Orthopaedic clinics keep asking our dealers for a seated lumbar traction machine. The patient sits, the trunk is held round the chest, and the weight of the pelvis and legs stretches the lower back while the therapist carries and swings the legs. Most clinics have no room for a traction table. Plan on 120 a year. It's a premium product and has to look and last like one, but the dealer takes his share, so don't spend where nobody benefits.

Patients go up to 200 kg, from small women to tall men, with chests of 750 to 1,300 mm round. The powered motion needs 250 mm of travel and a 3,000 N rating, and should take between half a minute and a minute. The two legs together weigh up to 630 N. One therapist must set each leg's height, reach and spread without tools, with no more than about 150 N on one hand. Power is an earthed 100 V outlet, about 160 W. No single wiring fault may start the machine or defeat the stop, and in a power cut the therapist must still be able to take the patient's weight off his back. It gets wiped with disinfectant all day.

It stands free, not bolted down, under a 2.4 m ceiling, and parked it may take 1.2 by 0.7 m of floor. Keep it under 130 kg. It must go through a door 0.8 m wide and 2.0 m high, partly dismantled if need be. We have our own welding, machining, sheet metal, assembly and upholstery shops, and the usual suppliers for castings, mouldings, extrusions, tube work, coatings, electronics and standard drive parts.

**Design reasoning**

**What hangs from what**

A 200 kg patient is 1,960 N. When the support under him goes, the wrap carries all of it, or 1,330 N if the slings hold the legs' 630 N. So there are three load paths: seat to floor, wrap to mast, and legs to an overhead boom.

**Lower the seat or lift the trunk**

Lifting the trunk would add 250 mm of powered travel to the wrap's height adjustment, and raise a tall patient's head toward the pulleys. I drive the seat down instead. Its top is at 754 mm raised and 500 mm lowered. The wrap is set beforehand and pinned, and the motor's load runs straight to the floor.

**A short column with a long stroke**

The outer column tube is 305 mm high. With two stages, the inner tube would have only 34 mm left inside it at full stroke. A third stage lets every 150 mm acetal glide stay wholly inside its neighbour. Sitting 100 mm off centre puts about 1,400 N on one corner, so the glides run in the corners, where two walls share the force. The tubes are aluminium extrusions, sawn and drilled. Three dies are a lot for 120 machines, but they give straight, stiff corners without welding.

A 24 V motor turns a 30:1 worm set and a Tr20 x 4 screw. At 3,000 rpm the seat moves 3,000 / 30 x 4 = 400 mm/min, or 6.7 mm/s, and full travel takes 38 s. The motor's 0.33 N m x 30 x 0.55 gives 5.4 N m at the screw; at 36% efficiency that lifts 3,080 N. With a lead angle of 4° and an efficiency under 50%, the screw locks itself, so no mechanical brake is needed; a resistor brakes the motor. The worm, at 5°, only helps to hold the seat at rest. A 51101 thrust bearing takes the patient's weight. The gear case is milled from aluminium, with its bearing seats bored in one set-up.

**Holding a chest without crushing it**

A rigid shell fits one girth, and a soft corset folds under load. I use two tiers, each with a centre block and two arms of five hinged steel blocks at 95 mm pitch, padded and drawn shut by a belt. Each hinge curls from straight to 35°.

With 500 N in each belt, the total pressing force round the trunk is 2 x 2π x 500 = 6.3 kN. Holding 1,960 N then needs friction of 0.31, hence the rubber liner on the arms. A webbing strap carries the belt's pull to a steel pin in the centre block, so the vinyl carries none of it.

The blocks are 4 mm S355, laser cut and bent. Each is 12 mm lower than the one before and nests in it, with 2 mm to spare for bending scatter. Holes are reamed after welding, so that they line up. Flanged bushes run on stainless pins.

**One carriage, nine heights**

Tiers and backrest slide together on two 42.4 x 4.5 mm stainless poles, leaning 15° back. Nine cross holes at 30 mm pitch take a ball lock pin. Patient and carriage, less the gas spring, load it with (1,960 + 281) x cos 15° - 250 = 1,915 N. The bought pin is rated at 43 kN in double shear, so about 21 kN in single shear, as its one lug loads it. The 250 N gas spring nearly balances the carriage's 271 N along the poles while the pin is out.

**Boom and base**

An overhead gantry would put posts where the legs swing and the therapist stands. A single boom leaves the front open. It is 42.4 x 6 mm stainless tube, bent over a mandrel. The legs hang 845 mm ahead of its post: 630 x 845 / 5,506 mm³ = 97 MPa, before the gear's own weight. The straight end is a separate piece, because its scale is turned and its keyway milled; it is butt welded over a solid splice.

The base is a welded frame of 50 mm square stainless tube, 740 by 600 mm. Three upright tubes and a sloping hoop carry the mast. Stainless needs no paint that disinfectant could lift. At this volume, sawn and laser-cut pieces in a welding jig suit better than castings.

**Legs in the therapist's hands**

Motor hoists would add weight and wiring overhead, so each leg has a rope tackle. Four falls hold it, at 315 / 4 = 79 N each. While the therapist hauls, the free fall carries none of the block, so the pull is 315 / 3 = 105 N plus friction. A toothed cam locks the rope, and a flush trigger releases it.

The crossbar's slider moves 460 mm along the boom, and each carrier 150 mm along the crossbar. Two bronze keys in the boom's keyway keep the crossbar level even with its lever loose. Slider, carriers and brackets are milled aluminium; the blocks are milled acetal, and the sheaves turned.

**Electrics and leads**

Two relays choose direction, and a MOSFET in series with each makes and breaks the current, so either alone can stop the seat. Stop and run buttons have two poles, with separate cores for relays and MOSFETs. A battery can only raise the seat, and lowering is blocked unless the battery is charged.

Supply and board sit in a moulded PC-ABS box on the deck. Its aluminium tool needs no slides, because the socket holes are milled afterwards. Sockets are IP67, and a foam gasket seals the lid. The handset lead hangs in a loop that pays out as the carriage rises. Nothing electric is on the boom.

Other bought parts include the worm and screw sets, bearings, limit switches, buckles, rope, gas spring and feet.

**Building and servicing it**

Weld the frame, then bolt on the finished seat column, control box and seat. Slide on the two tiers and the yoke, and bolt them together. Fit the gas spring, top plate, boom and backrest, then the slider and tackles. Proof-load it last.

The battery unscrews from behind with the box shut. Each wrap strap comes free when its pin is drawn. With the backrest unscrewed, two bolts and the top plate's three set screws release the boom. It is turned to the rear, to stay under the ceiling, and drawn up and out together with that plate.

**Check against the brief**

- Patient, 200 kg: column and lock pin are sized for it. The bending of poles and mast isn't shown, and has to be worked out, then proved by load test. The wrap's friction and comfort are also to be tested.
- Travel, 250 mm: met, 252.4 mm. Each limit switch trips 0.8 mm before its hard stop, so stops 250 mm apart would leave only 248.4 mm. They stand 254 mm apart, for 254 - 2 x 0.8 = 252.4 mm, which allows for setting the switches. The seat plate sits high enough to leave the screw's end 2 mm of room beneath it.
- Rating, 3,000 N: missed on paper; to be tested. The calculated 3,080 N rests on assumed efficiencies, and must also lift the seat's own 66 N and overcome the glides' friction, for which only 14 N is left. The worm set must be 40:1, for 3,080 x 40 / 30 = 4,107 N at the same efficiency, and have finer teeth, or its wheel won't fit beside the motor. Its strength, its fit in the column and the overload trips have to be worked out anew.
- Time: met, 38 s, or 50 s at 40:1.
- Power: 3,000 N x 6.7 mm/s = 20 W, or 101 W at the motor shaft. With motor and supply losses I estimate 156 W, and less at 40:1; to be tested. The supply takes 100 V, and the earth core goes to the deck.
- Legs, 630 N: the boom's 97 MPa is under half of 304's yield, about 205 MPa. The gear's weight, the swing and the butt weld's fatigue must be added to that sum; to be proved by load test. The boom's tip sags by an estimated 30 mm, which is the price of one slim post.
- Setting the legs: without tools, met for height. Spread is missed for a short therapist: the carriers' knobs, like the slider's lever, are 2.1 m up, and need handles that hang lower. Separate reach is missed, since one slider sets it for both legs together. The crossbar must turn on an upright pivot in the slider and lock by hand; the lock, the room at the tip pad, and the balance with one leg further forward, have to be worked out. Hand force on the rope is 105 N plus friction; to be tested against 150 N. With both legs hung, the slider takes about 630 x 0.3 = 189 N at dry metal's friction: missed, so its bore needs a low-friction liner. With the wrap set high, the slings meet its soft front before the slider reaches its rear stop.
- Chest girth: the arms close on 650 mm, and the belt lets out to an estimated 1,450 mm. Met, though a 200 kg patient may be larger than the brief's 1,300 mm.
- Stature: at mid-trunk, the wrap's lower edge sets from about 42 to 274 mm above the raised seat. The wrap is about 290 mm high, more than a small woman has between hip and armpit, so she may need one tier slack; to be tested.
- Wiring faults, stop and power cut: designed for; to be tested. The normal overload trip is 700 N, and a seated patient's 1,960 N can come on top: a hard pinch under the seat. A pressure-sensitive edge round the seat's underside must cut relays and MOSFETs on the way down, and give further than the seat runs on. That run-on, and a lead to the moving seat, have to be worked out.
- Disinfectant: mostly stainless, anodised aluminium, plastic and vinyl outside. The carriage's zinc-plated yoke, bridge, lugs, stays, sleeves and centre blocks are open to the rear, and are the weak spot: they must become stainless. To be tested.
- Standing free: met with the legs at rest; swinging legs and sideways pulls are to be tested. The legs hang 35 mm beyond the front feet, which gives 22 N m. The machine's own 1,110 N balances that from 20 mm behind those feet.
- Ceiling: met, 2.14 m high. Floor: met, about 1.02 by 0.60 m parked.
- Mass: met, 113 kg.
- Door: met, 0.6 m wide and about 1.4 m high with the boom off.
- Life: not shown. Wear of screw, worm set and rope has to be worked out, and the machine cycled under load.
- Cost: not costed; due before release.

**Open points**

The model that follows doesn't have these yet, and all of them hold up its release:
- For safety: the seat's edge.
- For the brief: worm set, crossbar pivot, slider liner, lower handles and stainless carriage.

design.py (build123d, millimetres) builds the pieces and their assembly, and ends with product, the parts list, where each made piece names the folder of its shop programs. Its other words: bodies: what moves as one, the first standing still; joins: how the copies of a body hold; joints: a tree, each at 0 in the pose drawn; stops: copies that meet at the end of a range; couples: gears, screws, belts and cables; followers: pushed along until they touch; springs: their two ends; cables: drawn only; order: each copy with the way it comes from, and how far; show: about six seconds of the product at work; beside: lies by the product; slings: cloth or cord fast to two bodies; carries: the load of its use; yearly: how many are made in a year; spec: the ratings, loads, sizes and flows of such a product; drives: what moves each axis; tools: tool points with their payload; unit: two parts of one bought reducer or screw. Part 1 of 5:

FILE: design.py
"""Seated gravity lumbar traction chair: a belted wrap holds the trunk, the seat is driven down, the legs hang in two slings."""

from bisect import bisect
from functools import cache
from itertools import accumulate
from math import acos, asin, atan2, copysign, cos, degrees, dist, exp, hypot, pi, radians, sin, sqrt, tan
from typing import NamedTuple

from build123d import *

# The origin lies on the floor under the mast; the patient faces +x, and +y is the patient's left.

# ---------------------------------------------------------------- base, mast and hoop: one stainless weldment
RAIL, RAIL_WALL, RAIL_CORNER = 50, 4, 6  # square tube
RAIL_REAR, RAIL_FRONT, RAIL_Y = -110, 630, 275
RAIL_LENGTH, RAIL_X = RAIL_FRONT - RAIL_REAR, (RAIL_FRONT + RAIL_REAR) / 2
NOSE_HEIGHT, NOSE_SLOPE, NOSE_T = 20, 34, 2  # the sloped and capped rail ends
FOOT_HEIGHT, FOOT_INSET, FOOT_D = 12, 45, 34
BOSS_D, BOSS_LENGTH, BOSS_COLLAR_D, BOSS_COLLAR = 18, 14, 26, 3
RAIL_Z = FOOT_HEIGHT + BOSS_COLLAR + RAIL / 2
DECK_TOP, DECK_T, DECK_FRONT = RAIL_Z + RAIL / 2, 8, 504
DECK_WIDTH = 2 * RAIL_Y - RAIL
BEARER_W, BEARER_H, BEARER_WALL = 60, 30, 3
MAST_D, MAST_WALL, MAST_PITCH = 42.4, 4.5, 55
KNEE_Z, PLATE_T, PLATE_R, RECLINE = 589, 6, 26, 15
STUB_LENGTH, POLE_LENGTH = 140, 760  # along the reclined mast, from the knee
SOCKET_BORE, SPIGOT_D, SPIGOT_LENGTH = 31, 30.8, 170  # the boom's tubes are bored for the spigot, the splice and the end stop
SPIGOT_NECK, SPIGOT_NECK_LENGTH = 27.8, 10  # it stands through the rest plate, and is welded underneath
NECK_HOLE, NECK_BEVEL = 28, 33  # the hole's bevel is filled with weld under a fillet, which stays inside the stub's bore
HOOP_D, HOOP_WALL, HOOP_BEND, HOOP_FOOT_X, HOOP_SUNK = 38, 3, 165, 490, 22
HOOP_TOP = (-PLATE_R - HOOP_D / 2, KNEE_Z - PLATE_T / 2)
HOOP_SLOPE = degrees(atan2(HOOP_TOP[1] - DECK_TOP, HOOP_FOOT_X - HOOP_TOP[0]))
HOOP_LEG = dist(HOOP_TOP, (HOOP_FOOT_X, DECK_TOP)) + HOOP_SUNK
HOOP_PATH = [HOOP_LEG - HOOP_BEND, (-90, HOOP_BEND), 2 * (RAIL_Y - HOOP_BEND), (-90, HOOP_BEND), HOOP_LEG - HOOP_BEND]

# ---------------------------------------------------------------- boom, slider, crossbar and carriers
BOOM_WALL, BOOM_BEND, BOOM_RISE, POST_X = 6, 150, 3, -225
SLIDER_X, SLIDER_Z, SLIDER_TRAVEL = 622, 2078, 460
TICKS, TICK_PITCH, TICK_W, TICK_DEPTH = 10, 47.5, 1.5, 0.3  # the rings of the scale on the boom
SPLICE_LENGTH = 140
LEVER_D, LEVER_DOG, KEYWAY_W, KEYWAY_DEPTH = 10, 7, 10, 3.5  # the clamp lever's dog point presses on the keyway's floor
KEY_W, KEY_T, KEY_LENGTH, KEY_LIFT = 9.95, 8, 19, 0.2  # a fixed key either side of the lever keeps the crossbar level
SLIDER_LENGTH, SLIDER_WIDTH, SLIDER_BELOW, SLIDER_ABOVE = 50, 50, 29, 57
SLIDER_BOSS = 11  # thickens the far side for the keys and the lever's thread
BOOM_BOLTS = (50, 130)  # above the boom's foot
STOP_D, STOP_T, STOP_PLUG = 50, 8, 30
BAR_D, BAR_LENGTH, BAR_ABOVE, BAR_DISC_D, BAR_DISC_T = 25, 574, 37, 30, 3
CARRIER_Y, CARRIER_TRAVEL, CARRIER_W, CARRIER_T, KNOB_D = 140, 150, 40, 30, 8
CARRIER_OUT = BAR_LENGTH / 2 - CARRIER_T / 2 - CARRIER_Y
SWING_PIN, SWING_EAR, SWING_GAP, TONGUE = 30, 9, 12, 16  # the bracket's pin below the bar, and its fork
BRACKET_W, BRACKET_AXLE, BRACKET_LENGTH, BRACKET_GAP = 40, 48, 66, 21.4  # from the swing pin down
PIN_D, PIN_HEAD_D, PIN_HEAD, PIN_PROUD = 8, 11, 1.5, 0.1
TIP_PAD_W, TIP_PAD_BELOW, TIP_PAD_ABOVE, TIP_PAD_REAR, TIP_PAD_FRONT, TIP_PAD_NOTCH = 100, 64, 54, -12, 66, 16

# ---------------------------------------------------------------- tackles and slings
ROPE_D, SHEAVE_PITCH_R, SHEAVE_D, SHEAVE_W = 7, 22, 50, 10
HOIST_Z, HOIST_TRAVEL, HOIST_YAW = 1392, 600, (205, 112)
BLOCK_LEFT, BLOCK_RIGHT, BLOCK_TOP, BLOCK_BOTTOM, BLOCK_T, BLOCK_GAP = -37, 59, 56, -36, 24, 10.8  # from the axle
EAR_PIN, EAR_R, EAR_ROOT = -47, 10, 17
BECKET_Z, BLOCK_DOWEL = 42, 18
ANVIL_X, ANVIL_END, ROPE_WAY, ROPE_FLARE = 34, -26, 7.6, 20  # the rope's way through the lock
CAM_PIVOT, CAM_T, CAM_HUB, CAM_RELEASE = (51, 0), 10, 6, 20
CAM_BITE, CAM_ANGLE, CAM_TOOTH, CAM_TOOTH_STEP = 1.3, 30, 0.6, 12  # the teeth lie on a spiral that leans by the same angle everywhere
TRIGGER_LENGTH, TRIGGER_T, THUMB_W, THUMB_H = 28, 4, 18, 16  # the trigger lies flush in the block's narrow side
CAM_SPRING_D, CAM_SPRING_Z, CAM_SPRING_LENGTH = 6, 13, 12
HOOK_W, HOOK_T, HOOK_R, HOOK_SHANK, HOOK_CURL = 16, 3, 7.5, 25, 210
HANGER_WIRE, HANGER_BEND, HANGER_TOP, HANGER_BASE, HANGER_HEIGHT, HANGER_TILT = 6, 9, 18, 104, 84, 17
SLING_W, SLING_T, SLING_LAP, SLING_DEPTH, SLING_BEND = 100, 2.5, 80, 306, 24
SLING_STITCHES = (-45, -22, 0, 22, 45)
BOLSTER_HEIGHT, BALL_D = 48, 28
ROPE_LOOP_Z = 390

# ---------------------------------------------------------------- wrap: two tiers, each a centre block and two chains of five
TIER_HEIGHT, TIER_PITCH = 150, 153
TIER_FEET = [STUB_LENGTH + PLATE_T + t * TIER_PITCH for t in range(3)]
SLEEVE_D, SLEEVE_WALL, SLEEVE_BORE, TOP_PLATE_T, TOP_PLATE_R = 48.3, 3.2, 44, 10, 28  # both sleeves of a tier are bored after welding
CENTRE_HALF, LINK_PITCH, TIP_LENGTH, TIP_TAPER = 80, 95, 84, 11
CURL, CURL_MAX = (33, 31, 26, 4, 3), 35  # each hinge from straight, as buckled and at its stop
LINK_T, LINK_BACK, LINK_HUB, GUARD_R, GUARD_SWEEP = 4, 24, 11, 15.5, 50  # from the hinge line
CENTRE_HEIGHT, LINK_STEP = 118, 12  # each block nests in the one before, with 2 to spare for the brake's scatter
LINK_HEIGHTS = [CENTRE_HEIGHT - k * LINK_STEP for k in range(len(CURL) + 1)]
FACE_V = LINK_HUB + LINK_T
FACE_SETBACK = FACE_V * tan(radians(CURL_MAX / 2))  # the face plates meet at the full curl
HINGE_N = SLEEVE_D / 2 + LINK_BACK
HINGE_PIN_D, HINGE_PIN_END, CLIP_GROOVE, CLIP_T, CLIP_PLAY = 7.94, 2.5, 6, 0.7, 0.75
BUSH_D, BUSH_LENGTH, BUSH_COLLAR = 10, 5.5, 1
CUSHIONS, CUSHION_HEIGHT = (75, 60, 62, 62, 58, 52), 106  # centre first; at the full curl they enclose 600 of girth, and press 8 into a trunk of 650
INSERT_HEIGHT, ROOT_INSERT_HEIGHT = 40, 22
PADDING_PLAY, PADDING_DRAFT, PADDING_ROOT = 0.3, 1, 14
VINYL, LINER_T, LINER_HEIGHT = 1.2, 3, 146
COVER_CENTRE, COVER_R, COVER_SWEEP, COVER_TOE, COVER_STRAIGHT = (176, 26), 214, 78.8, 5, 246  # the outside of an arm, from above
COVER_ROOT, COVER_SLANT, COVER_EDGE, COVER_CORNER, COVER_HOLLOW = (87, 73), 6, 20, 24, 60
PANEL_HEIGHT, TIP_SEAM, PIPING_D, THREAD_D = 108, 152, 3.5, 0.8  # the seams
WELT_D, WELT_INSET, STITCH_INSET = 6, 24, 4  # the bound seam along the top and the bottom of an arm; stitches from an edge
FLAP_FROM, FLAP_SWEEP, FLAP_HEIGHT = 50, 45, 104  # round the sleeve, from the front
WEBBING_W, WEBBING_T, WEBBING_LAP, BELT_TAIL, BELT_TUCK = 38, 1.5, 60, 55, 30
PATCH_START, PATCH_LENGTH, PATCH_W, PATCH_T, RING_X = 38, 92, 44, 2, 146  # along the arm's straight outside
RING_WIRE, RING_BASE, RING_APEX, RING_BENDS = 4, 55, 38, [4, 8, 4]  # the triangle ring; the bars of buckle and adjuster are as thick
BUCKLE_START, BUCKLE_BAR, BUCKLE_LENGTH, BUCKLE_W, BUCKLE_H = 38, 66, 54, 48, 15  # from the ring's base
BELT_RISE, BELT_END = 5, 56
STAPLE_WIRE, STAPLE_LEG, STAPLE_HALF, STAPLE_AT = 3, 5.5, 23.5, 82  # on the fourth block; a sewn eye passes under it
ANCHOR_D, ANCHOR_END, ANCHOR_GROOVE, ANCHOR_CLIP_T = 10, 3, 8, 1  # a pin through the centre block
ANCHOR_INSET, ANCHOR_V, ANCHOR_NOTCH = 24, 9, 18  # from the first hinge and from the hinge line
STRAP_LANE, WEB_ROUND = WEBBING_W + 4, 3  # the ends of the webs are rounded for the strap

# ---------------------------------------------------------------- carriage: tiers and backrest slide up the poles as one, and are pinned at the patient's chest
WRAP_STEP, WRAP_SETTINGS = 30, 9
WRAP_TRAVEL = WRAP_STEP * (WRAP_SETTINGS - 1)
TAPE_T, TAPE_W = 0.25, 50  # slide tape lines both ends of each sleeve
TUBE_WAY = 45  # yoke and bridge pass the tubes without touching them
YOKE_T, YOKE_FRONT, YOKE_REAR, YOKE_CORNER = 10, (34, 129), (-33, 68), 4  # it lies on the upper sleeves
BRIDGE_T, BRIDGE_W, BRIDGE_LENGTH, BRIDGE_DROP = 8, 62, 100, 5  # between the lower sleeves, just under their tops
TIER_BOLTS, TIER_BOLT_LENGTH = [(s * 18.5, s * 25) for s in (-1, 1)], 180  # they draw both tiers up against the yoke
STAY_T, STAY_W, STAY_LENGTH, STAY_Y = 10, 25, 200, 112  # two stays on the yoke carry the backrest
LUG_T, LUG_W, LUG_HEIGHT, LUG_SLOT, LOCK_Z = 6, 28, 38, (10.2, 12), 24  # from the yoke's top; the slot makes each hole easy to find
LOCK_D, LOCK_HOLE, LOCK_GRIP, LOCK_TIP, LOCK_DRAWN = 10, 10.1, 50, 9.6, 55  # ball lock pin 10 x 50
GAS_AT, GAS_EAR_R, GAS_STUD = (-43, -MAST_PITCH / 2), 11, 8  # a gas spring bears the carriage's weight while it is set
GAS_TUBE_D, GAS_ROD_D, GAS_TUBE_LENGTH = 18, 8, 292
TOP_PLATE_AT = TIER_FEET[2] + YOKE_T + LUG_HEIGHT + WRAP_TRAVEL  # it ties the boom to the poles and is the upper stop

# ---------------------------------------------------------------- upholstery: (station, from, to, height, dip) of each section
BOARD_T, BOARD_INSET, PAD_VINYL, PAD_EDGE, PAD_DRAFT = 12, 12, 0.9, 12, 0.035
BACK_START, BACK_CREASE, BACK_FULLNESS = 468, 146, 7
BACK_TUFT = (BACK_CREASE, -165, 165, 108, 20)  # the last size is how far the button draws the middle in
BACK_LOWER = [(0, -150, 150, 88, 0), (50, -157, 157, 103, 0), (105, -163, 163, 111, 4), BACK_TUFT]
BACK_UPPER = [BACK_TUFT, (188, -168, 168, 131, 5), (240, -155, 155, 137, 0), (290, -136, 136, 136, 0), (338, -116, 116, 130, 0)]
TUFT_REACH, BUTTON_D, BUTTON_AT = 70, 14, (0, BACK_CREASE - 2.3, 95)
BACK_AHEAD, BACK_SCREWS = TOP_PLATE_R + 2, (60, 180)  # the board passes in front of the top plate
BACK_SEAM = 316  # the top panel is sewn on below the rounded edge
CHANNEL_R, CHANNEL_DRAFT, CHANNEL_LENGTH, BOARD_NOTCH_W, BOARD_NOTCH_START = 25, 5, 193, 56, 170  # the raised backrest's room for the boom
HOOD_HEIGHT, HOOD_DEPTH, HOOD_HALF, HOOD_T, BINDING = 120, 70, 135, 0.5, 10
SEAT_ROWS = [(-165, -82, 136, 92, 0), (-85, -93, 140, 106, 0), (0, -96, 142, 110, 0), (85, -93, 140, 106, 0), (165, -82, 136, 92, 0)]
SEAT_SEAM, SEAT_FULLNESS, SEAT_PEAK = 149, (6, 2.4), 0.36
SEAT_SCREWS = [(x, y) for x in (-40, 85) for y in (-103, 103)]

# ---------------------------------------------------------------- seat column; heights from the top of its foot plate
COLUMN_X, COLUMN_L, COLUMN_W, COLUMN_CORNER, COLUMN_WALL, COLUMN_HEIGHT = 342, 130, 170, 8, 2.5, 305
FOOT_PLATE_T, FOOT_PLATE_L, COLUMN_BOLT = 6, 180, (78, 66)
STROKE, COLLAR_T, SEAT_Z = 254, 2, 319  # the stroke is from hard stop to hard stop; the limit switches leave 252.4 of it
STAGE_Z, MIDDLE_TOP, SEAT_PLATE_Z = 17, 313, 348  # the seat plate lies up inside the pad and stays 35 clear of a finger's ledge
GLIDE_T, GLIDE_PLAY, GLIDE_W = 2, 0.2, 18  # in the stiff corners of the stages; milled to suit each lot of extrusions
GLIDE_H, GLIDE_PEG_Z, TOP_GLIDE_H, TOP_GLIDE_PEG_Z, GLIDE_PEG = 150, (25, 125), 32, (12, 26), 8
STAGE_STEP = 2 * (COLUMN_WALL + GLIDE_T + GLIDE_PLAY)
INNER_CHAMFER, INNER_FILL = 13.5, 22.5  # the corners of the inner stage, outside and inside; the other stages' follow in parallel
OUTER_PORT, INNER_PORT = (58, 78), (45.4, 65.4)  # screw ports in the corners
GROMMET_Y, GROMMET_Z, GROMMET_HOLE, GROMMET_SLOT = 48, 9, 11, 7.5  # the slot lets the outer stage down over the lead
DRAIN_W, DRAIN_H = 16, 2.5  # the notch in the foot of each narrow side
DRIVE_X, DRIVE_Y = -2, 3
MODULE, WHEEL_TEETH, WORM_PITCH_D, PRESSURE_ANGLE = 1.25, 30, 14.5, 20
LEAD_ANGLE = degrees(asin(MODULE / WORM_PITCH_D))
WORM_LEAD = pi * MODULE / cos(radians(LEAD_ANGLE))
WHEEL_PITCH_D = WHEEL_TEETH * MODULE / cos(radians(LEAD_ANGLE))
WORM_D, WORM_ROOT_D, WORM_GROOVE_TIP, WORM_NECK_D, WORM_JOURNAL_D = WORM_PITCH_D + 2 * MODULE, WORM_PITCH_D - 2.5 * MODULE, 1, 11, 5.97
WORM_HUB, WORM_THREAD, WORM_LENGTH = 12, (19, 39), 53  # along the worm
SCREW_X, SCREW_Y, WORM_Z = round((WORM_PITCH_D + WHEEL_PITCH_D) / 2, 1), 37, 31
WHEEL_W, WHEEL_HUB_D, WHEEL_BORE, WHEEL_PIN_Z = 12, 22, 12, 41
CASE_LEFT, CASE_FACE, CASE_R, CASE_HEIGHT, CASE_WALL, CASE_COVER_T = -30, 6, 27, 44, 6, 9
LOWER_BEARING_Z, THRUST_Z, WHEEL_Z, UPPER_BEARING_Z = 5, 10, 19, 45
LOWER_BEARING, UPPER_BEARING, END_FLOAT = (10, 19, 5), (12, 24, 6), 0.2  # bore, outside and width of bearings 6800 and 6901
ANVIL_WAY_D = 16  # through the case's floor: an anvil backs the lower bearing's inner ring as the screw is pressed in, and the foot plate then shuts it
COVER_PILOT, COVER_PILOT_PLAY = 3, 0.03  # the cover's pilot enters the wheel's room
WORM_START, WORM_ROOM_D, WORM_ROOM_END, WHEEL_ROOM_D = 8, 19, 53, 43
COVER_SCREWS = [(47, 18), (-14, 22), (-14, 54)]
CASE_SCREWS = [(-20, 36), (44, 14), (8, 56)]
MOTOR_D, MOTOR_LENGTH, MOTOR_FLANGE, MOTOR_FLANGE_T, MOTOR_HOLES, MOTOR_PILOT, MOTOR_SHAFT = 59, 80, 60, 4, 49, 25, 8
MOTOR_RPM = 3000
SCREW_D, SCREW_LEAD, SCREW_COLLAR_D = 20, 4, 15  # Tr20 x 4: collar and journals lie within its 15.5 core
NUT_D, NUT_FLANGE_Z, NUT_TOP, NUT_SCREW_Z = 28.6, 62, 87, 80
NUT_WASHER_D, NUT_WASHER_T = 12, 1.6  # thick washers, DIN 7349, keep the tips of the nut's screws off the lead screw
PUSH_D, PUSH_WALL, PUSH_Z, PUSH_FLANGE_D, PUSH_FLANGE_PCD = 35, 3, 68, 54, 44
STOP_DISC_D, STOP_DISC_T = 26, 5
STRIKER_Z, STRIKER_T, SWITCH_Y, SWITCH_PRESS = 69, 3, 32, 2  # a switch trips at 1.2
SWITCH_RAIL_T, SWITCH_RAIL_W, SWITCH_SETTING, SWITCH_RAIL_SCREWS = 3, 36, 3, [(SWITCH_Y - 9, 24), (SWITCH_Y + 9, 36)]
TIE_Z, TIE_SPAN, TIE_W, TIE_T, SWITCH_WIRE = (110, 200, 290), 6, 2.5, 1, 1.6  # ties hold the upper switch's wires on the back of the rail
SWITCH_FREE, SWITCH_PLUNGER, SWITCH_T, SWITCH_HOLES = 10.75, 6.3, 10.3, [(-11.1, 5.15), (11.1, -5.15)]  # V3 microswitch
SWITCH_Z = (STRIKER_Z - SWITCH_FREE + SWITCH_PRESS, STRIKER_Z + STRIKER_T + STROKE + SWITCH_FREE - SWITCH_PRESS)

# ---------------------------------------------------------------- control box
BOX_X, BOX_Y, BOX_W, BOX_LENGTH, BOX_RIM, BOX_CAP_T = 66, 30, 74, 220, 60, 3
BOX_WALL, BOX_DRAFT, BOX_NOTCH, BOX_FOOT_T = 2.5, 0.6, 11, 3  # a notch down each corner leads to a foot
BOX_FEET = [(x * (BOX_W - BOX_NOTCH) / 2, y * (BOX_LENGTH - BOX_NOTCH) / 2) for x in (-1, 1) for y in (-1, 1)]
PARTITION_Y, PARTITION_T, PARTITION_SLOT_X, PARTITION_SLOT = 13, 1.6, -14, 10  # between the mains and the 24 V side
BOX_CAP_SCREWS = [(x * (BOX_W / 2 - BOX_NOTCH - 5), y * (BOX_LENGTH / 2 - 6)) for x in (-1, 1) for y in (-1, 1)] + [(0, PARTITION_Y)]
GASKET_T, GASKET_GAP, CAP_COLLAR_D, CAP_BOSS_D, CAP_RIM = 3, 2, 5.6, 9.2, 4.5  # the cap's collars land on the bosses with the foam squeezed by a third
SOCKET_Y, SOCKET_Z, SOCKET_D, SOCKET_FLAT = (-10, 28, 58), 47, 14, 6.2  # mains, column, handset; the flat keeps a socket from turning
VENT_D, VENT_T, VENT_Z, VENT_HOLE = 19, 0.3, 36, 5  # the round patch on the near end
POST_TOP, SUPPLY_AT, PCB_Y, PCB_W, PCB_L, PCB_T = 10.5, (-7, -44), 57, 64, 76, 1.6
SUPPLY_HOLES = [(x, y) for x in (-22.25, 22.25) for y in (-47.6, 47.6)]  # 2 x 4 inch supply
PCB_HOLES = [(x * (PCB_W / 2 - 4), y * (PCB_L / 2 - 4)) for x in (-1, 1) for y in (-1, 1)]
PCB_BATTERY, PCB_SUPPLY, PCB_MOTOR, PCB_LIMITS, PCB_HANDSET = (-13.6, -32.5), (-4, -32.5), (15, -32.5), (-21, 34), (-7, 34)  # pin 1 of each header
POWER_PITCH, POWER_PLUG_H = 3.96, 16.5  # JST VH plugs, wired from above
EARTH_AT, EARTH_POST_D, EARTH_POST_H, EARTH_SPIGOT_D, EARTH_CHIMNEY = (27, -65), 12, 10, 10, 8.5  # a post on the deck stands up through the box's floor
EARTH_RING_BORE, EARTH_RING_T, EARTH_RING_Z, EARTH_GROOVE_W = 9, 2, 5, 2.7
BATTERY_T, BATTERY_LENGTH, BATTERY_H, BATTERY_Y, BATTERY_LUG, BATTERY_LUG_T = 33, 124, 54, 75, 69, 3  # on the back of the cross member
HANDSET_SLOT, HANDSET_Y = -40, MAST_PITCH / 2

LEAD_IN = 0.5  # the chamfer at the mouth of a fit
PITCH = {3: 0.5, 4: 0.7, 5: 0.8, 6: 1, 8: 1.25, 10: 1.5}
CLEAR = {3: 3.4, 4: 4.5, 5: 5.5, 6: 6.6, 8: 9}
SINK = {5: 11.2, 6: 13.44}  # ISO 10642 heads
LOW = (Align.CENTER, Align.CENTER, Align.MIN)
HIGH = (Align.CENTER, Align.CENTER, Align.MAX)
UP, DOWN, FORE, AFT, LEFT, RIGHT = (0, 0, 1), (0, 0, -1), (1, 0, 0), (-1, 0, 0), (0, 1, 0), (0, -1, 0)
SIDES = (-1, 1)


# ================================================================ features that many pieces share
class Bore(NamedTuple):
    """A drilled, reamed or tapped hole. A tapped hole has its thread's size as d; if it is blind, thread is the thread's length."""

    at: tuple
    along: tuple
    d: float
    depth: float
    kind: str = "drill"
    thread: float = 0
    sink: float = 0


def blind_tap(at, along, d, thread):
    return Bore(at, along, d, thread + 3 * PITCH[d], "tap", thread)


def cut_bores(bores):
    for hole in bores:
        with Locations(Plane(hole.at, z_dir=hole.along)):
            Cylinder(hole.d / 2, hole.thread or hole.depth, align=LOW, mode=Mode.SUBTRACT)
            if hole.thread:
                Cylinder((hole.d - PITCH[hole.d]) / 2, hole.depth, align=LOW, mode=Mode.SUBTRACT)
            if hole.sink:
                Cone(hole.sink / 2, hole.d / 2, (hole.sink - hole.d) / 2, align=LOW, mode=Mode.SUBTRACT)


def polar(r, angle, centre=(0, 0)):
    return (centre[0] + r * cos(radians(angle)), centre[1] + r * sin(radians(angle)))


def corners(x, y):
    return [(sx * x, sy * y) for sx in SIDES for sy in SIDES]


def trace(start, heading, moves, aside=0):
    """The edges of a plane path, or of a parallel on its left. A move is a length, or a bend: (angle to the left, radius)."""
    at, edges = Vector(*start), []
    for move in moves:
        way, left = Vector(*polar(1, heading)), Vector(*polar(1, heading + 90))
        first = at + left * aside
        if isinstance(move, tuple):
            angle, radius = move
            centre = at + left * copysign(radius, angle)
            edges.append(Edge.make_three_point_arc(first, *(centre + (first - centre).rotate(Axis.Z, a) for a in (angle / 2, angle))))
            at, heading = centre + (at - centre).rotate(Axis.Z, angle), heading + angle
        else:
            edges.append(Edge.make_line(first, first + way * move))
            at += way * move
    return edges


def rounded_path(points, radius):
    """Start, heading and moves of the path through points, with its corners bent to radius, or each to its own."""
    headings = [degrees(atan2(b[1] - a[1], b[0] - a[0])) for a, b in zip(points, points[1:])]
    turns = [(b - a + 180) % 360 - 180 for a, b in zip(headings, headings[1:])]
    bends = list(zip(turns, radius if isinstance(radius, list) else [radius] * len(turns)))
    setbacks = [0, *(r * tan(radians(abs(turn) / 2)) for turn, r in bends), 0]
    moves = []
    for k, (a, b) in enumerate(zip(points, points[1:])):
        moves += [dist(a, b) - setbacks[k] - setbacks[k + 1], *bends[k : k + 1]]
    return points[0], headings[0], moves


def taut_path(start, posts, end):
    """The path of a band drawn taut round posts (centre, radius); it turns left round a positive radius."""
    circles, runs = [(start, 0), *posts, (end, 0)], []
    for (a, before), (b, after) in zip(circles, circles[1:]):
        lean = asin((after - before) / dist(a, b))
        runs.append((degrees(atan2(b[1] - a[1], b[0] - a[0]) - lean), dist(a, b) * cos(lean)))
    moves = [runs[0][1]]
    for (_, r), (before, _), (after, length) in zip(posts, runs, runs[1:]):
        moves += [((after - before) % copysign(360, r), abs(r)), length]
    return start, runs[0][0], moves


def spot(place, x, y):
    """Where a point of a placed plan lies."""
    return tuple((place * Pos(x, y)).position)[:2]


def sewn_eye(wire, thickness, lap):
    """The moves of a band that turns left round a wire, and is then sewn flat onto itself."""
    loop, neck = (wire + thickness) / 2, 1.5 * thickness
    reach, flat = loop + neck, 1.1 * thickness
    close = degrees(atan2(reach, flat) + asin((wire - 0.4 - reach) / hypot(reach, flat)))
    return [(180 + close, loop), flat, (-close, neck), lap - reach * sin(radians(close)) - flat * cos(radians(close))]


def backward(moves):
    """The same moves from their far end."""
    return [(-move[0], move[1]) if isinstance(move, tuple) else move for move in reversed(moves)]


def strip_section(path, thickness):
    left, right = trace(*path, thickness / 2), trace(*path, -thickness / 2)
    return Face(Wire([*left, Edge.make_line(left[-1] @ 1, right[-1] @ 1), *right, Edge.make_line(right[0] @ 0, left[0] @ 0)]))


def bent_strip(path, thickness, width):
    with BuildPart() as strip:
        extrude(strip_section(path, thickness), width / 2, both=True)
    return strip.part


def bent_rod(path, d, wall=0, bores=()):
    line = Wire(trace(*path))
    with BuildPart() as rod:
        with BuildSketch(Plane(path[0], z_dir=polar(1, path[1]))):
            Circle(d / 2)
            if wall:
                Circle(d / 2 - wall, mode=Mode.SUBTRACT)
        sweep(path=line)
        cut_bores(bores)
    return rod.part


def round_tube(d, wall, length, mitre=0, bores=()):
    """Along z from 0; the lower end may be mitred."""
    with BuildPart() as tube:
        with BuildSketch(Plane.XY.offset(length)):
            Circle(d / 2)
            Circle(d / 2 - wall, mode=Mode.SUBTRACT)
        extrude(amount=-length - (d if mitre else 0))
        if mitre:
            split(bisect_by=Plane.XY.rotated((0, mitre, 0)))
        cut_bores(bores)
    return tube.part


def box_section(w, h, wall, corner):
    with BuildSketch() as section:
        RectangleRounded(w, h, corner)
        RectangleRounded(w - 2 * wall, h - 2 * wall, corner - wall, mode=Mode.SUBTRACT)
    return section.sketch


def prism(outline, height, bores=()):
    """A flat piece or a sawn length, from z = 0 up."""
    with BuildPart() as piece:
        extrude(outline, height, dir=UP)
        cut_bores(bores)
    return piece.part


def turned(profile, bores=()):
    """A piece revolved about z from its (radius, height) corners."""
    with BuildPart() as piece:
        with BuildSketch(Plane.XZ):
            Polygon(*profile, align=None)
        revolve(axis=Axis.Z)
        cut_bores(bores)
    return piece.part


def ring_profile(bore, d, low, high):
    return [(bore / 2, low), (d / 2, low), (d / 2, high), (bore / 2, high)]


def make_ring(bore, d, height):
    """A washer, a bush, a groove or one ring of a ball bearing."""
    return turned(ring_profile(bore, d, 0, height))


def facing(at, way):
    """The place of a screw or pin at a point, with its own +z along way."""
    return Location(Plane(at, z_dir=way))


# ================================================================ base, mast and hoop
def nose_points(inset):
    """A rail's front end from the side, inset from its outer face: bottom, knuckle and top."""
    x, slope = RAIL_LENGTH / 2 - inset, radians(NOSE_SLOPE)
    z = NOSE_HEIGHT - RAIL / 2 - inset * tan((pi / 2 - slope) / 2)
    return [(x, -RAIL / 2), (x, z), (x - (RAIL / 2 - z) / tan(slope), RAIL / 2)]


HOOP_SOCKET_X = HOOP_FOOT_X - RAIL_X + RAIL_WALL / 2 / tan(radians(HOOP_SLOPE))
HOOP_SOCKET = (30, 19.5)  # half axes of the oval that takes the hoop's leg
FEET_X = [s * (RAIL_LENGTH / 2 - FOOT_INSET) for s in SIDES]
RAIL_BORES = [Bore((x, 0, -RAIL / 2), UP, BOSS_D, RAIL_WALL + 1) for x in FEET_X]


def make_rail():
    end = nose_points(NOSE_T)
    with BuildPart() as rail:
        extrude(Plane.YZ * box_section(RAIL, RAIL, RAIL_WALL, RAIL_CORNER), RAIL_LENGTH / 2, both=True)
        with BuildSketch(Plane.XZ):
            Polygon(*end, *[(-x, z) for x, z in reversed(end)], align=None)
        extrude(amount=RAIL, both=True, mode=Mode.INTERSECT)
        with BuildSketch(Plane.XY.offset(RAIL / 2)):
            with Locations((HOOP_SOCKET_X, 0)):
                Ellipse(*HOOP_SOCKET)
        extrude(amount=-RAIL_WALL - 1, mode=Mode.SUBTRACT)
        cut_bores(RAIL_BORES)
    return rail.part


def rail_cap_path():
    (x, bottom), knuckle, top = nose_points(NOSE_T / 2)
    return rounded_path([(x, bottom), knuckle, polar(2, -NOSE_SLOPE, top)], 1.5 * NOSE_T)


RAIL_CAP_W = RAIL - 2


def make_rail_cap():
    return bent_strip(rail_cap_path(), NOSE_T, RAIL_CAP_W)


FOOT_BOSS_BORES = [Bore((0, 0, -BOSS_COLLAR), UP, 10, BOSS_LENGTH, "tap")]


def make_foot_boss():
    r, top = BOSS_D / 2 - 0.1, BOSS_LENGTH - BOSS_COLLAR
    return turned([(0, -BOSS_COLLAR), (BOSS_COLLAR_D / 2, -BOSS_COLLAR), (BOSS_COLLAR_D / 2, 0), (r, 0), (r, top - 0.5), (r - 0.5, top), (0, top)], FOOT_BOSS_BORES)


# The plain 4 mm holes vent the tubes while they are welded
BATTERY_BORES = [Bore((-RAIL / 2, 0, DECK_WIDTH / 2 - BATTERY_Y + s * BATTERY_LUG), FORE, 4, RAIL_WALL, "tap") for s in SIDES]
CROSS_MEMBER_BORES = [Bore((0, -RAIL / 2, DECK_WIDTH / 2), LEFT, 4, RAIL_WALL), *BATTERY_BORES]
BEARER_BORES = [Bore((0, -BEARER_H / 2, DECK_WIDTH / 2), LEFT, 4, BEARER_WALL)]


def make_cross_member():
    return prism(box_section(RAIL, RAIL, RAIL_WALL, RAIL_CORNER), DECK_WIDTH, CROSS_MEMBER_BORES)


def make_deck_bearer():
    return prism(box_section(BEARER_W, BEARER_H, BEARER_WALL, 5), DECK_WIDTH, BEARER_BORES)


COLUMN_BOLT_BORES = [Bore((COLUMN_X + x, y, DECK_T), DOWN, 8, DECK_T, "tap") for x, y in corners(*COLUMN_BOLT)]
BOX_FOOT_BORES = [Bore((BOX_X + x, BOX_Y + y, DECK_T), DOWN, 4, DECK_T, "tap") for x, y in BOX_FEET]
EARTH_BORE = Bore((BOX_X + EARTH_AT[0], BOX_Y + EARTH_AT[1], DECK_T), DOWN, EARTH_SPIGOT_D, DECK_T)
DECK_BORES = [*COLUMN_BOLT_BORES, *BOX_FOOT_BORES, EARTH_BORE]


def make_deck():
    with BuildSketch() as outline:
        with Locations(((RAIL / 2 + DECK_FRONT) / 2, 0)):
            Rectangle(DECK_FRONT - RAIL / 2, DECK_WIDTH)
    return prism(outline.sketch, DECK_T, DECK_BORES)


EARTH_POST_BORES = [blind_tap((0, 0, EARTH_POST_H), DOWN, 5, 10)]
EARTH_POST_FOOT, EARTH_GROOVE = -DECK_T - 3, [EARTH_RING_Z + s * EARTH_GROOVE_W / 2 for s in SIDES]


def make_earth_post():
    """Its spigot is welded under the deck. An O-ring 9 x 2 seals it in the box's floor, so that the earth joint lies dry inside the box."""
    r, spigot, root, (low, high) = EARTH_POST_D / 2, EARTH_SPIGOT_D / 2 - 0.05, EARTH_RING_BORE / 2, EARTH_GROOVE
    foot = [(0, EARTH_POST_FOOT), (spigot - LEAD_IN, EARTH_POST_FOOT), (spigot, EARTH_POST_FOOT + LEAD_IN), (spigot, 0), (r, 0)]
    return turned([*foot, (r, low), (root, low), (root, high), (r, high), (r, EARTH_POST_H - LEAD_IN), (r - LEAD_IN, EARTH_POST_H), (0, EARTH_POST_H)], EARTH_POST_BORES)


def make_hoop():
    return bent_rod(((HOOP_LEG, -RAIL_Y), 180, HOOP_PATH), HOOP_D, HOOP_WALL)


MAST_LENGTH = KNEE_Z - PLATE_T - DECK_TOP
MAST_Y = (-MAST_PITCH, 0, MAST_PITCH)
# The lock pin's holes go across the poles, where these bend least; both mouths are chamfered
LOCK_HEIGHTS = [TIER_FEET[2] + YOKE_T + LOCK_Z + k * WRAP_STEP for k in range(WRAP_SETTINGS)]
POLE_BORES = [Bore((0, s * MAST_D / 2, z), (0, -s, 0), LOCK_HOLE, depth, sink=LOCK_HOLE + 2 * LEAD_IN) for s, depth in zip(SIDES, (MAST_D, MAST_WALL)) for z in LOCK_HEIGHTS]


def make_mast_tube():
    return round_tube(MAST_D, MAST_WALL, MAST_LENGTH)


def make_pole():
    return round_tube(MAST_D, MAST_WALL, POLE_LENGTH, RECLINE, POLE_BORES)


def make_mast_stub():
    return round_tube(MAST_D, MAST_WALL, STUB_LENGTH, RECLINE)


def mast_plate(radius, holes):
    with BuildSketch() as outline:
        SlotCenterToCenter(2 * MAST_PITCH, 2 * radius, rotation=90)
        for y, d in zip(MAST_Y, holes):
            with Locations((0, y)):
                Circle(d / 2, mode=Mode.SUBTRACT)
    return outline.sketch


def make_knee_plate():
    return prism(mast_plate(PLATE_R, (10, 10, 10)), PLATE_T)  # vents


REST_PLATE_BORES = [Bore((0, 0, 0), UP, NECK_HOLE, PLATE_T, sink=NECK_BEVEL), Bore((*GAS_AT, PLATE_T), DOWN, 6, PLATE_T, "tap")]


def make_rest_plate():
    with BuildSketch() as outline:
        add(mast_plate(TOP_PLATE_R, (MAST_D + 0.4, NECK_HOLE, MAST_D + 0.4)))
        with Locations(GAS_AT):  # the ear on which the gas spring stands
            Circle(GAS_EAR_R)
            Rectangle(-GAS_AT[0] - TOP_PLATE_R, 2 * GAS_EAR_R, align=(Align.MIN, Align.CENTER))
    return prism(outline.sketch, PLATE_T, REST_PLATE_BORES)


TOP_PLATE_BORES = [Bore((-TOP_PLATE_R, y, TOP_PLATE_T / 2), FORE, 6, TOP_PLATE_R - MAST_D / 2 + 1, "tap") for y in MAST_Y]  # the set screws take up the play


def make_top_plate():
    return prism(mast_plate(TOP_PLATE_R, [MAST_D + 0.8] * 3), TOP_PLATE_T, TOP_PLATE_BORES)


SPIGOT_BORES = [blind_tap((-SPIGOT_D / 2, 0, s), FORE, 8, 17) for s in BOOM_BOLTS]


def make_spigot():
    r, neck, foot = SPIGOT_D / 2, SPIGOT_NECK / 2, -SPIGOT_NECK_LENGTH
    return turned([(0, foot), (neck - 0.5, foot), (neck, foot + 0.5), (neck, 0), (r, 0), (r, SPIGOT_LENGTH - 3), (r - 1.5, SPIGOT_LENGTH), (0, SPIGOT_LENGTH)], SPIGOT_BORES)


# ================================================================ boom and overhead gear
BOOM_FOOT = polar(STUB_LENGTH + PLATE_T, 90 + RECLINE, (0, KNEE_Z))


def along_boom(run, above=0):
    """A point of the boom's plane, measured from the slider's middle."""
    return polar(above, BOOM_RISE + 90, polar(run, BOOM_RISE, (SLIDER_X, SLIDER_Z)))


# The straight end with its scale is a piece of its own, butt welded right through onto a solid splice; the seam is drawn as dressed flush
# At the rated 630 N the full wall has 66 MPa there; the splice alone would bear it with 127 MPa
SLIDER_REAR = -SLIDER_TRAVEL - SLIDER_LENGTH / 2
ARM_START, STOP_SCREW = SLIDER_REAR - TICK_PITCH, SLIDER_LENGTH / 2 - STOP_PLUG / 2
ARM_LENGTH, POST_END, SPLICE_DEPTH = SLIDER_LENGTH / 2 - ARM_START, along_boom(ARM_START), SPLICE_LENGTH / 2
BOOM_PATH = rounded_path([BOOM_FOOT, (POST_X, KNEE_Z - POST_X / tan(radians(RECLINE))), along_boom((POST_X - SLIDER_X) / cos(radians(BOOM_RISE))), POST_END], BOOM_BEND)
BOOM_SOCKETS = [Bore((*BOOM_FOOT, 0), (*polar(1, 90 + RECLINE), 0), SOCKET_BORE, SPIGOT_LENGTH + 3), Bore((*POST_END, 0), (*polar(-1, BOOM_RISE), 0), SOCKET_BORE, SPLICE_DEPTH)]
BOOM_BORES = [Bore((*polar(MAST_D / 2, 180 + RECLINE, polar(s, 90 + RECLINE, BOOM_FOOT)), 0), (*polar(1, RECLINE), 0), 8.5, BOOM_WALL + 2) for s in BOOM_BOLTS]
ARM_SOCKETS = [Bore((0, 0, 0), UP, SOCKET_BORE, SPLICE_DEPTH), Bore((0, 0, ARM_LENGTH), DOWN, SOCKET_BORE, STOP_PLUG + 3)]
BOOM_ARM_BORES = [Bore((0, -MAST_D / 2, STOP_SCREW - ARM_START), LEFT, 6, BOOM_WALL + 1, "tap")]


def make_boom():
    return bent_rod(BOOM_PATH, MAST_D, BOOM_WALL, BOOM_SOCKETS + BOOM_BORES)


def make_boom_splice():
    r = SPIGOT_D / 2
    return turned([(0, 0), (r - LEAD_IN, 0), (r, LEAD_IN), (r, SPLICE_LENGTH - LEAD_IN), (r - LEAD_IN, SPLICE_LENGTH), (0, SPLICE_LENGTH)])


def boom_keyway():
    """Its floor, on the far side. It is open at the boom's tip, and its rear end stops the slider."""
    length = SLIDER_TRAVEL + SLIDER_LENGTH + KEYWAY_W
    with BuildSketch(Plane.YZ.offset(MAST_D / 2 - KEYWAY_DEPTH)) as keyway:
        with Locations((0, SLIDER_REAR - ARM_START + length / 2)):
            SlotOverall(length, KEYWAY_W, rotation=90)
    return keyway.sketch


def make_boom_arm():
    with BuildPart() as arm:
        add(round_tube(MAST_D, BOOM_WALL, ARM_LENGTH, bores=ARM_SOCKETS + BOOM_ARM_BORES))
        with Locations(*[(0, 0, (k + 1) * TICK_PITCH - TICK_W) for k in range(TICKS)]):
            add(make_ring(MAST_D - 2 * TICK_DEPTH, MAST_D + 1, TICK_W), mode=Mode.SUBTRACT)
        extrude(boom_keyway(), KEYWAY_DEPTH + 1, dir=FORE, mode=Mode.SUBTRACT)
    return arm.part


STOP_PLUG_R, STOP_GROOVE_R = SPIGOT_D / 2, 12.5


def make_end_stop():
    r, g, middle = STOP_PLUG_R, STOP_GROOVE_R, -STOP_PLUG / 2  # the groove takes a set screw's tip
    return turned([(0, -STOP_PLUG), (r - 1, -STOP_PLUG), (r, 1 - STOP_PLUG), (r, middle - 3.5), (g, middle - 3.5), (g, middle + 3.5), (r, middle + 3.5), (r, 0), (STOP_D / 2, 0), (STOP_D / 2, STOP_T - 1), (STOP_D / 2 - 1, STOP_T), (0, STOP_T)])


SLIDER_FAR = SLIDER_WIDTH / 2 + SLIDER_BOSS
SLIDER_BORES = [
    Bore((SLIDER_LENGTH / 2, 0, 0), AFT, MAST_D + 0.4, SLIDER_LENGTH, "bore", sink=MAST_D + 0.4 + 2 * LEAD_IN),
    Bore((0, SLIDER_FAR, BAR_ABOVE), RIGHT, BAR_D + 0.1, SLIDER_WIDTH + SLIDER_BOSS, "bore", sink=BAR_D + 0.1 + 2 * LEAD_IN),
    Bore((0, SLIDER_FAR, 0), RIGHT, LEVER_D, SLIDER_FAR - MAST_D / 2 + 2, "tap"),
    Bore((SLIDER_LENGTH / 2, 0, BAR_ABOVE), AFT, 8, SLIDER_LENGTH / 2 - BAR_D / 2 + 2, "tap"),
    Bore((STOP_SCREW, 0, -SLIDER_BELOW), UP, 8, SLIDER_BELOW - MAST_D / 2 + 2),  # the way to the end stop's screw
]
KEY_SEAT, KEY_X = MAST_D / 2 - KEYWAY_DEPTH + KEY_LIFT + KEY_T, (SLIDER_LENGTH - KEY_LENGTH) / 2
KEY_SCREW_BORES = [Bore((s * KEY_X, SLIDER_FAR, 0), RIGHT, CLEAR[4], SLIDER_FAR - KEY_SEAT) for s in SIDES]


def make_slider():
    with BuildPart() as slider:
        with BuildSketch(Plane.YZ):
            with Locations((SLIDER_BOSS / 2, (SLIDER_ABOVE - SLIDER_BELOW) / 2)):
                RectangleRounded(SLIDER_WIDTH + SLIDER_BOSS, SLIDER_ABOVE + SLIDER_BELOW, 3)
        extrude(amount=SLIDER_LENGTH / 2, both=True)
        Box(SLIDER_LENGTH, KEY_SEAT, KEYWAY_W, align=(Align.CENTER, Align.MIN, Align.CENTER), mode=Mode.SUBTRACT)
        cut_bores(SLIDER_BORES + KEY_SCREW_BORES)
    return slider.part


KEY_BORES = [Bore((0, 0, KEY_T), DOWN, 4, KEY_T, "tap")]


def make_slider_key():
    """One leg hauled up at the crossbar's end gives 114 N m, or 5900 N on 76 mm2 of flank of the two keys: 78 MPa."""
    with BuildSketch() as outline:
        SlotOverall(KEY_LENGTH, KEY_W)
        Rectangle(KEY_LENGTH / 2, KEY_W, align=(Align.MAX, Align.CENTER))
    return prism(outline.sketch, KEY_T, KEY_BORES)

def tip_pad_envelope():
    with BuildPart() as pad:
        with BuildSketch(Plane.YZ.offset(TIP_PAD_REAR)):
            with Locations((0, (TIP_PAD_ABOVE - TIP_PAD_BELOW) / 2)):
                RectangleRounded(TIP_PAD_W, TIP_PAD_ABOVE + TIP_PAD_BELOW, 16)
        extrude(amount=TIP_PAD_FRONT - TIP_PAD_REAR, taper=2)
        fillet(pad.faces().sort_by(Axis.X)[-1].edges(), 10)
    return pad.part


def tip_pad(bores=()):
    """Self-skinned foam that guards heads from the boom's end; the slider runs into it from behind."""
    with BuildPart() as pad:
        add(tip_pad_envelope())
        with BuildSketch(Plane.YZ.offset(SLIDER_LENGTH / 2 + STOP_T)):
            with Locations((SLIDER_BOSS / 2, 50 - SLIDER_BELOW - 1)):
                RectangleRounded(SLIDER_WIDTH + SLIDER_BOSS + 3, 100, 3)
        extrude(amount=-60, taper=-2, mode=Mode.SUBTRACT)
        with BuildSketch(Plane.XZ):
            Polygon((TIP_PAD_REAR, -TIP_PAD_NOTCH - 1), (SLIDER_LENGTH / 2 - 2, -TIP_PAD_NOTCH), (SLIDER_LENGTH / 2 - 2, 100), (TIP_PAD_REAR, 100), align=None)
        extrude(amount=TIP_PAD_W, both=True, mode=Mode.SUBTRACT)
        cut_bores(bores)
    return pad.part


TIP_PAD_BORES = [Bore((STOP_SCREW, 0, -TIP_PAD_BELOW), UP, 6, TIP_PAD_BELOW - SLIDER_BELOW + 1)]  # the key's way to the end stop's screw


def make_tip_pad():
    return tip_pad(TIP_PAD_BORES)


BAR_STOP_Y = CARRIER_Y + CARRIER_OUT - CARRIER_TRAVEL - CARRIER_T / 2 - 3.5  # the head of an M4 screw ends a carrier's way in
BAR_BORES = [blind_tap((0, 0, s * BAR_LENGTH / 2), (0, 0, -s), 6, 12) for s in SIDES] + [blind_tap((0, BAR_D / 2, s * BAR_STOP_Y), RIGHT, 4, 10) for s in SIDES]


def make_crossbar():
    return turned(ring_profile(0, BAR_D, -BAR_LENGTH / 2, BAR_LENGTH / 2), BAR_BORES)


def make_bar_disc():
    with BuildSketch() as outline:
        Circle(BAR_DISC_D / 2)
        Circle(CLEAR[6] / 2, mode=Mode.SUBTRACT)
    return prism(outline.sketch, BAR_DISC_T)


CARRIER_BORES = [
    Bore((0, CARRIER_T / 2, 0), RIGHT, BAR_D + 0.3, CARRIER_T, "bore", sink=BAR_D + 0.3 + 2 * LEAD_IN),
    Bore((CARRIER_W / 2, 0, 0), AFT, KNOB_D, CARRIER_W / 2 - BAR_D / 2 + 2, "tap"),
    Bore((CARRIER_W / 2, 0, -SWING_PIN), AFT, PIN_D, CARRIER_W, "ream"),
]


def carrier_outline():
    half, low = CARRIER_W / 2, -SWING_PIN - SWING_EAR
    with BuildSketch() as outline:
        Polygon((-half, low), (half, low), (half, 22), (-half, 22), align=None)
        fillet(outline.vertices().group_by(Axis.Y)[-1], 15)
        with Locations((0, low)):
            RectangleRounded(TONGUE, 2 * (2 * SWING_EAR + 5), 4.5, mode=Mode.SUBTRACT)
    return outline.sketch


def make_carrier():
    with BuildPart() as carrier:
        extrude(Plane.XZ * carrier_outline(), CARRIER_T / 2, both=True)
        cut_bores(CARRIER_BORES)
    return carrier.part


BRACKET_T = CARRIER_W
BRACKET_BORES = [Bore((TONGUE / 2, 0, 0), AFT, PIN_D + 0.2, TONGUE), Bore((0, BRACKET_T / 2, -BRACKET_AXLE), RIGHT, PIN_D, BRACKET_T, "ream")]
BRACKET_SHOULDER = SWING_GAP + 2
SWING = round(degrees(asin(BRACKET_SHOULDER / hypot(CARRIER_T / 2, SWING_EAR)) - atan2(SWING_EAR, CARRIER_T / 2)), 1)  # until the shoulder meets the carrier


def bracket_side():
    half, tongue = BRACKET_W / 2, TONGUE / 2 - 0.2
    with BuildSketch() as outline:
        side = [(half, -BRACKET_LENGTH), (half, -BRACKET_SHOULDER), (tongue, -BRACKET_SHOULDER), (tongue, SWING_EAR)]
        Polygon(*side, *[(-x, z) for x, z in reversed(side)], align=None)
    return outline.sketch


def bracket_front():
    half, tongue = BRACKET_T / 2, SWING_EAR
    with BuildSketch() as outline:
        side = [(half, -BRACKET_LENGTH), (half, -BRACKET_SHOULDER), (tongue, -BRACKET_SHOULDER), (tongue, SWING_EAR)]
        Polygon(*side, *[(-y, z) for y, z in reversed(side)], align=None)
        fillet(outline.vertices().group_by(Axis.Y)[-1], 8)
        fillet([v for v in outline.vertices().group_by(Axis.Y)[1] if abs(v.X) < half - 1], 5.5)
        with Locations((0, -BRACKET_LENGTH)):
            RectangleRounded(BRACKET_GAP, 2 * (BRACKET_LENGTH - BRACKET_AXLE + SHEAVE_D / 2 + 4), 5.5, mode=Mode.SUBTRACT)
    return outline.sketch


def make_pulley_bracket():
    with BuildPart() as bracket:
        extrude(Plane.YZ * bracket_front(), BRACKET_W / 2, both=True)
        extrude(Plane.XZ * bracket_side(), BRACKET_T / 2, both=True, mode=Mode.INTERSECT)
        cut_bores(BRACKET_BORES)
    return bracket.part


def headed_pin_bores(length):
    return [blind_tap((0, 0, -length), UP, 5, 10)]


def headed_pin(length):
    """An axle that an M5 screw holds from the far side; the screw seats on the pin, so that the cheeks aren't drawn together."""
    r = PIN_D / 2 - 0.02
    return turned([(0, -length), (r - 0.3, -length), (r, 0.3 - length), (r, 0), (PIN_HEAD_D / 2, 0), (PIN_HEAD_D / 2, PIN_HEAD - 0.5), (PIN_HEAD_D / 2 - 0.5, PIN_HEAD), (0, PIN_HEAD)], headed_pin_bores(length))


def make_bracket_pin():
    return headed_pin(CARRIER_W + PIN_PROUD)


def make_block_pin():
    return headed_pin(BLOCK_T + PIN_PROUD)


SHEAVE_GROOVE_R, SHEAVE_BORE = ROPE_D / 2 + 0.5, PIN_D + 0.1


def make_sheave():
    with BuildPart() as sheave:
        with BuildSketch(Plane.XZ):
            Polygon(*ring_profile(SHEAVE_BORE, SHEAVE_D, -SHEAVE_W / 2, SHEAVE_W / 2), align=None)
            with Locations((SHEAVE_PITCH_R + 0.5 + SHEAVE_GROOVE_R, 0)):
                SlotCenterToCenter(2 * SHEAVE_GROOVE_R, 2 * SHEAVE_GROOVE_R, mode=Mode.SUBTRACT)
        revolve(axis=Axis.Z)
    return sheave.part


# The lower block is drawn lying down: x across, y up, and the halves meet on z = 0.
def block_outline():
    with BuildSketch() as outline:
        with Locations(((BLOCK_LEFT + BLOCK_RIGHT) / 2, (BLOCK_TOP + BLOCK_BOTTOM) / 2)):
            RectangleRounded(BLOCK_RIGHT - BLOCK_LEFT, BLOCK_TOP - BLOCK_BOTTOM, 4)
        tip = EAR_PIN - 1.6 * EAR_R
        Polygon((-EAR_ROOT, BLOCK_BOTTOM), (-3, tip + 4), (3, tip + 4), (EAR_ROOT, BLOCK_BOTTOM), align=None)
        fillet(outline.vertices().group_by(Axis.Y)[0], 5)
        fillet([v for v in outline.vertices() if abs(abs(v.X) - EAR_ROOT) < 0.01], 7)
    return outline.sketch


TRIGGER_X = BLOCK_RIGHT - CAM_PIVOT[0] - TRIGGER_T  # its inner face, from the pivot
CAM_SPRING_SEAT = BLOCK_RIGHT - TRIGGER_T - CAM_SPRING_LENGTH


def block_pockets():
    """Each opening of a half, with its depth: for the sheave; for rope, cam and trigger; for the thumb; for the hooks; for the spring."""
    wall, floor, spring = SHEAVE_D / 2 + 4, -SHEAVE_D / 2 - 1.5, CAM_SPRING_D + 0.4
    below, above, beside = BLOCK_BOTTOM - 12, BLOCK_TOP + 12, BLOCK_RIGHT + 12
    with BuildSketch() as sheave:
        Polygon((-wall, floor), (wall, floor), (wall, above), (-wall, above), align=None)
        fillet(sheave.vertices().group_by(Axis.Y)[0], 15)
    way, flare, lobe = ANVIL_X + ROPE_WAY, (ANVIL_END - below) * tan(radians(ROPE_FLARE)), CAM_PIVOT[1] - 19
    root, tip = (spot(Location(CAM_PIVOT, CAM_RELEASE), TRIGGER_X, along) for along in (CAM_HUB + 0.5, TRIGGER_LENGTH + 4))  # the pressed trigger lies on this face
    with BuildSketch() as lock:
        mouth = [(ANVIL_X, ANVIL_END), (ANVIL_X - flare, below), (way + flare, below), (way, ANVIL_END)]
        room = [(way, lobe), (CAM_PIVOT[0], lobe), (beside, CAM_PIVOT[1]), (beside, tip[1]), tip, root, (way, root[1])]
        Polygon(*mouth, *room, (way, above), (ANVIL_X, above), align=None)
        fillet([lock.vertices().sort_by_distance(at)[0] for at in (mouth[0], mouth[-1], room[0], room[1], tip, room[-1])], 3.2)
    with BuildSketch() as thumb:
        with Locations((BLOCK_RIGHT, tip[1] - THUMB_H / 2)):
            RectangleRounded(THUMB_W, THUMB_H, 3.2)
    with BuildSketch() as hooks:
        with Locations((0, BLOCK_BOTTOM - 20)):
            Rectangle(4 * EAR_ROOT, 40)
    with BuildSketch() as seat:
        with Locations((CAM_SPRING_SEAT + CAM_SPRING_LENGTH / 2, CAM_SPRING_Z)):
            RectangleRounded(CAM_SPRING_LENGTH, spring, 1.1)
    return [(sheave.sketch, BLOCK_GAP / 2), (lock.sketch, BLOCK_GAP / 2), (thumb.sketch, THUMB_W / 2), (hooks.sketch, HOOK_T + 0.1), (seat.sketch, spring / 2)]


def block_bores(side):
    way = (0, 0, side)
    return [Bore((0, z, 0), way, PIN_D, BLOCK_T / 2, "ream") for z in (0, EAR_PIN)] + [Bore((*at, 0), way, 5.1, BLOCK_DOWEL / 2 + 0.2) for at in (CAM_PIVOT, (0, BECKET_Z))]


def block_half(side):
    with BuildPart() as half:
        extrude(block_outline(), BLOCK_T / 2, dir=(0, 0, side))
        for pocket, depth in block_pockets():
            extrude(pocket, depth, dir=(0, 0, side), mode=Mode.SUBTRACT)
        cut_bores(block_bores(side))
    return half.part


def make_block_front():
    return block_half(1)


def make_block_rear():
    return block_half(-1)


LOCK_CAM_BORES = [Bore((0, 0, CAM_T), DOWN, 5.1, CAM_T, "ream")]


def make_lock_cam():
    """Only its teeth touch the rope. They bite 1.3 deep, and a rope that slips up draws them tighter, by 0.11 a degree for 20 degrees more.
    A pull on the free end hauls the leg up through them. A thumb on the trigger sets them 0.8 clear: 7 N while the other hand bears the rope, 45 N against its 80 N."""
    reach = (CAM_PIVOT[0] - ANVIL_X - ROPE_D + CAM_BITE) / cos(radians(CAM_ANGLE))
    turns = [k * CAM_TOOTH_STEP for k in range(-2, 3)]
    teeth = [polar(reach * exp(radians(turn) * tan(radians(CAM_ANGLE))) - dip, 180 + CAM_ANGLE + turn + lag) for turn in turns for dip, lag in ((0, 0), (CAM_TOOTH, 2))]
    outside = TRIGGER_X + TRIGGER_T
    hub = [(outside, -CAM_HUB), (-TRIGGER_X, CAM_HUB)]
    with BuildSketch() as outline:
        Polygon(hub[0], (outside, TRIGGER_LENGTH), (TRIGGER_X, TRIGGER_LENGTH), (TRIGGER_X, CAM_HUB), hub[1], *teeth[:-1], align=None)
        fillet([outline.vertices().sort_by_distance(at)[0] for at in hub], CAM_HUB)
        fillet(outline.vertices().group_by(Axis.Y)[-1], 1.5)
    return prism(outline.sketch, CAM_T, LOCK_CAM_BORES)


def make_cam_spring():
    return round_tube(CAM_SPRING_D, 0.6, CAM_SPRING_LENGTH)


HOOK_HEAD = 9
HOOK_PATH = ((HOOK_T / 2, HOOK_HEAD), -90, [HOOK_HEAD + HOOK_SHANK, (HOOK_CURL, HOOK_R + HOOK_T / 2)])
HOOK_BORES = [Bore((0, 0, 0), FORE, PIN_D + 0.3, HOOK_T)]


def make_hook():
    with BuildPart() as hook:
        add(bent_strip(HOOK_PATH, HOOK_T, HOOK_W))
        cut_bores(HOOK_BORES)
    return hook.part


# A closed wire triangle with its short top bar through the origin; the ends are butt welded in the middle of the base, and dressed flush
HANGER_RISE, HANGER_SPREAD = HANGER_HEIGHT - 2 * HANGER_BEND, (HANGER_BASE - HANGER_TOP) / 2
HANGER_SLOPE = degrees(atan2(HANGER_RISE, HANGER_SPREAD))
HANGER_HALF = [HANGER_BASE / 2, (180 - HANGER_SLOPE, HANGER_BEND), hypot(HANGER_RISE, HANGER_SPREAD), (HANGER_SLOPE, HANGER_BEND)]
HANGER_PATH = ((0, -HANGER_HEIGHT), 0, [*HANGER_HALF, HANGER_TOP, *reversed(HANGER_HALF)])


def make_hanger():
    return bent_rod(HANGER_PATH, HANGER_WIRE)


HANGER_SEAT = (HOOK_T + HOOK_R, EAR_PIN - HOOK_SHANK - HOOK_R + HANGER_WIRE / 2)  # the top bar's middle in its hook
HANGER_BAR = polar(HANGER_HEIGHT, HANGER_TILT - 90, HANGER_SEAT)
SLING_FLOOR = HANGER_BAR[1] - SLING_DEPTH
